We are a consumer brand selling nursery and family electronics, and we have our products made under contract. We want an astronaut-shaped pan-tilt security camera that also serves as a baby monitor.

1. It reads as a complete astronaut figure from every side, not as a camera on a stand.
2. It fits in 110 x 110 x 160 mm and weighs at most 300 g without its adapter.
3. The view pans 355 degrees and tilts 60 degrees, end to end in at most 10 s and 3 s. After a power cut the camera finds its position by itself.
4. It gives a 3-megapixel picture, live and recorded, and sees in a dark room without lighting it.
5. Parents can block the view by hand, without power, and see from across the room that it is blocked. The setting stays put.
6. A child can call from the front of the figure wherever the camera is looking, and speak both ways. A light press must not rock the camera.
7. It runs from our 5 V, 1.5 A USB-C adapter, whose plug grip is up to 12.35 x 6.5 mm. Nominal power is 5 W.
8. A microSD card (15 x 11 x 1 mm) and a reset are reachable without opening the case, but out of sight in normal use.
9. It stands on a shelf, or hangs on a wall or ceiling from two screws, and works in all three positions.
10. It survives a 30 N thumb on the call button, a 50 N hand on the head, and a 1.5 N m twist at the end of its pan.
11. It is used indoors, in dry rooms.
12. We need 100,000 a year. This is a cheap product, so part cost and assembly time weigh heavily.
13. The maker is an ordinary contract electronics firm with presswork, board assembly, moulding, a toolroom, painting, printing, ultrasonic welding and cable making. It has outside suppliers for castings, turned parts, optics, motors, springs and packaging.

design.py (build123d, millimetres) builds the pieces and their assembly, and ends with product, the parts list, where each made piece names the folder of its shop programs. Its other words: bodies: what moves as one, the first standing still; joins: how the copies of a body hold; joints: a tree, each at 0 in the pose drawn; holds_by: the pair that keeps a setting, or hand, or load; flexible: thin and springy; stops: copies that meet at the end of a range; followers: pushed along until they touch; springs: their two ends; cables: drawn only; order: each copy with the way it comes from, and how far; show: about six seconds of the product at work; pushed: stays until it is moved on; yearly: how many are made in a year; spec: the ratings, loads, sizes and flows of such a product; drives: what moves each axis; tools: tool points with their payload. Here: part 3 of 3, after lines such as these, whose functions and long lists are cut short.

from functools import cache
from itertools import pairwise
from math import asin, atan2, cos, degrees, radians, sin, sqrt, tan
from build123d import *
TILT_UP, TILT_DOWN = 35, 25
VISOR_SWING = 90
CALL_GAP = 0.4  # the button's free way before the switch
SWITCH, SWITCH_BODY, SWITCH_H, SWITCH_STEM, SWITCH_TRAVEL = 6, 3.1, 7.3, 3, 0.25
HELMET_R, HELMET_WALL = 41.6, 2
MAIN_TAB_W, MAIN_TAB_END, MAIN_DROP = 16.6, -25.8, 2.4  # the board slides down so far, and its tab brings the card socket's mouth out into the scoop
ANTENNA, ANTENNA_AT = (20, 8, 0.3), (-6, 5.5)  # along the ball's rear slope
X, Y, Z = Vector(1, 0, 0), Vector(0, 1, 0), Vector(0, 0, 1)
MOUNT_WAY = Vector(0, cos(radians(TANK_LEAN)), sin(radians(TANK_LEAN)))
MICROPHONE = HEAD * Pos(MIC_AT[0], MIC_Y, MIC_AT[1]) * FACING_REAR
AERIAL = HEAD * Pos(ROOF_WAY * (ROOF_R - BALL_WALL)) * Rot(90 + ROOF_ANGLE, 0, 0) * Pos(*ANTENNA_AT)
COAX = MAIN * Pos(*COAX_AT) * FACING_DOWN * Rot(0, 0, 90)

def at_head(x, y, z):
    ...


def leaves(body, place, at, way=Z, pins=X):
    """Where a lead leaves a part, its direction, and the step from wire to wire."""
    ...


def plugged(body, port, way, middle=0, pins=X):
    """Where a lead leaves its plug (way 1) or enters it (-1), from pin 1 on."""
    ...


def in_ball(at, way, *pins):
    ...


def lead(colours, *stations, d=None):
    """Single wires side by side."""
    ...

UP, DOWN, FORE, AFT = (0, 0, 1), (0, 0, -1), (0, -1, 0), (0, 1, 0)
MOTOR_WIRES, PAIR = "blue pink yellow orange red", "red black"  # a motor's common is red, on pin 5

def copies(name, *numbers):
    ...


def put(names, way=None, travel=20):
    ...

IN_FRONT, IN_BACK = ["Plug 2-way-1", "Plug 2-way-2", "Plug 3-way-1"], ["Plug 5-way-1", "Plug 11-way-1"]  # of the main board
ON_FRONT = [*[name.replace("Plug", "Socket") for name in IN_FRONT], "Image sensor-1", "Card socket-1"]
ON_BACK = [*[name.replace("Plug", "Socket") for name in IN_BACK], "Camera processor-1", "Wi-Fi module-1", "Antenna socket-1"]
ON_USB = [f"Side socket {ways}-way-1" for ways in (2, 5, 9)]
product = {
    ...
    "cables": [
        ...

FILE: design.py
        *lead(PAIR,  # microphone lead
              leaves("ball", MICROPHONE, (0, 0, 2.2), Z, X * -1.6), in_ball((-14.8, -16.3, -11.5), UP), in_ball((-15.5, -17, 0), UP), in_ball((-15, -20.8, 8.3), UP), plugged("ball", "microphone", -1)),
        *lead("grey",  # coaxial lead of the antenna
              leaves("ball", AERIAL, (-7, 0, ANTENNA[2]), Vector(-0.5, 0, 1)), in_ball((-12, 2, 12), (0.3, -0.7, -0.7)), in_ball((-5, -6, -5), (0.6, -0.1, -0.8)), in_ball((6.5, -7.3, -11.5), (0.8, -0.1, -0.6)), leaves("ball", COAX, (4, 0, 1.8), -X)),
    ],
    "order": [
        # The leads of filter, lamp and microphone are plugged into the main board's front before it goes in.
        {"group": "main board", "steps": [
            put("Main board-1"), put(ON_FRONT, FORE), put(ON_BACK, AFT), put("Filter holder-1", FORE), put(copies("Board screw", 7, 8), AFT), put(IN_FRONT, FORE)]},
        {"group": "lamp", "steps": [put("LED board-1"), put("Light seal-1", FORE)]},
        {"group": "tilt drive", "steps": [
            put("Motor cheek-1"), put(["Stepper motor-2", "Stepper wire cover-2", "Stepper shaft-2"], (-1, 0, 0)), put(copies("Motor screw", 3, 4), (-1, 0, 0), 30), put("Tilt socket-1", (1, 0, 0))]},
        {"group": "ball back", "steps": [put("Ball rear-1"), put("Antenna-1", FORE, 30)]},
        # The lens is screwed in through the ball's face, and focused on the running board by a rubber cup on its bezel.
        # The harness is plugged into the main board and slipped into the trunnion's slit: the ball is closed and tested with it as its only tail.
        {"group": "ball", "steps": [
            put("Ball front-1"), put(["Microphone-1", "Microphone boot-1"], AFT, 30), put("@lamp", AFT, 35), put(copies("Board screw", 5, 6), AFT, 35),
            {"put": ["@main board"], "path": [[0, 0, MAIN_DROP], [0, 40, 0]]}, put(copies("Board screw", 9, 10, 11, 12), AFT), put(["Lens barrel-1", "Lens glass-1"], FORE),
            put([*IN_BACK, "Antenna plug-1"], AFT), put("Trunnion cheek-1", AFT, 30), put("@tilt drive", AFT, 30), put("@ball back", AFT, 30), put(copies("Shell screw", 1, 2), AFT, 30)]},
        # The harness's lower plug drops through the hub's ring and the deck's window, and its two wraps are pressed into their forks.
        {"group": "pan drive", "steps": [
            put("Motor deck-1"), put(["Stepper motor-1", "Stepper wire cover-1", "Stepper shaft-1"], DOWN), put(copies("Motor screw", 1, 2), DOWN, 30), put("Stop ring-1", UP),
            put("Neck hub-1", UP), put("Harness wrap-1", DOWN), put("Harness wrap-2", UP)]},
        {"group": "helmet back", "steps": [put("Helmet rear-1"), put(["Speaker-1", "Speaker cone-1"], FORE, 40), put("Speaker socket-1", FORE, 30), put("Speaker plug-1", FORE)]},
        {"group": "head", "steps": [
            put("Helmet front-1"), put("@pan drive", AFT, 30), {"put": ["@ball"], "path": [[0, 6.5, 0], [0, 33, 12]]}, put("@helmet back", AFT, 40), put(copies("Helmet screw", 1, 2, 3, 4), AFT, 45)]},
        {"group": "call board", "steps": [put("Call board-1"), put(["Call switch-1", "Call switch button-1"], FORE), put("Socket 2-way-3", AFT), put("Plug 2-way-3", AFT)]},
        {"group": "back", "steps": [put("Body rear-1"), put("Jetpack inner-1", MOUNT_WAY), put("Jetpack outer-1", MOUNT_WAY), put(copies("Jetpack screw", 1, 2), -MOUNT_WAY, 35)]},
        {"group": "inlet", "steps": [put("USB board-1"), put(["USB socket-1", "USB socket tongue-1"], UP), put(ON_USB, UP)]},
        # Call lead, harness and pan lead are laid in the open legs, and plugged in last, from below.
        put("Body front-1"), put("Call button-1", AFT, 40), put("Button spring-1", AFT, 30), put("@call board", AFT, 35), put(copies("Board screw", 3, 4), AFT, 35),
        put("@head", AFT, 60), put("@back", AFT, 45), put(copies("Body screw", 1, 2, 3, 4), AFT, 45),
        put("Base top-1", DOWN), put(copies("Boot screw", 1, 2, 3, 4), DOWN), {"put": ["@inlet"], "path": [[0, -2.5, 0], [0, 0, -20]]}, put(copies("Board screw", 1, 2), DOWN),
        *[{"put": [plug], "path": [way, [0, 0, -20]]} for plug, way in (("Plug 9-way-1", [0, -5, 0]), ("Plug 5-way-2", [-5, 0, 0]), ("Plug 2-way-4", [5, 0, 0]))],
        put("Base cover-1", DOWN), put(copies("Cover screw", 1, 2, 3), DOWN), put(copies("Pad", *range(1, 7)), DOWN),
        put("Visor-1", UP, 65),
    ],
    "show": [
        {"move": {"pan": -70}, "seconds": 1.2}, {"move": {"tilt": 15}, "seconds": 0.5}, {"move": {"pan": 130}, "seconds": 2}, {"move": {"tilt": -TILT_DOWN}, "seconds": 0.8},
        {"move": {"pan": 0}, "seconds": 1.4}, {"move": {"tilt": TILT_UP}, "seconds": 1},
        {"move": {"tilt": 0, "call": CALL_GAP + SWITCH_TRAVEL}, "seconds": 0.6}, {"move": {"visor": VISOR_SWING, "call": 0}, "seconds": 0.8}, {"move": {"visor": 0}, "seconds": 0.8},
    ],
    "spec": {"size": [98, 98, 145], "grams": 250, "volts": 5, "watts": 5,
             "loads": [{"on": "Call button-1", "newtons": 30, "way": AFT}, {"on": "Helmet front-1", "newtons": 50, "way": DOWN, "at": at_head(0, -2, HELMET_R)},  # a thumb, a hand on the head,
                       {"joint": "pan", "newton_metres": 1.5}]},  # and a hand that twists it against its stop
}
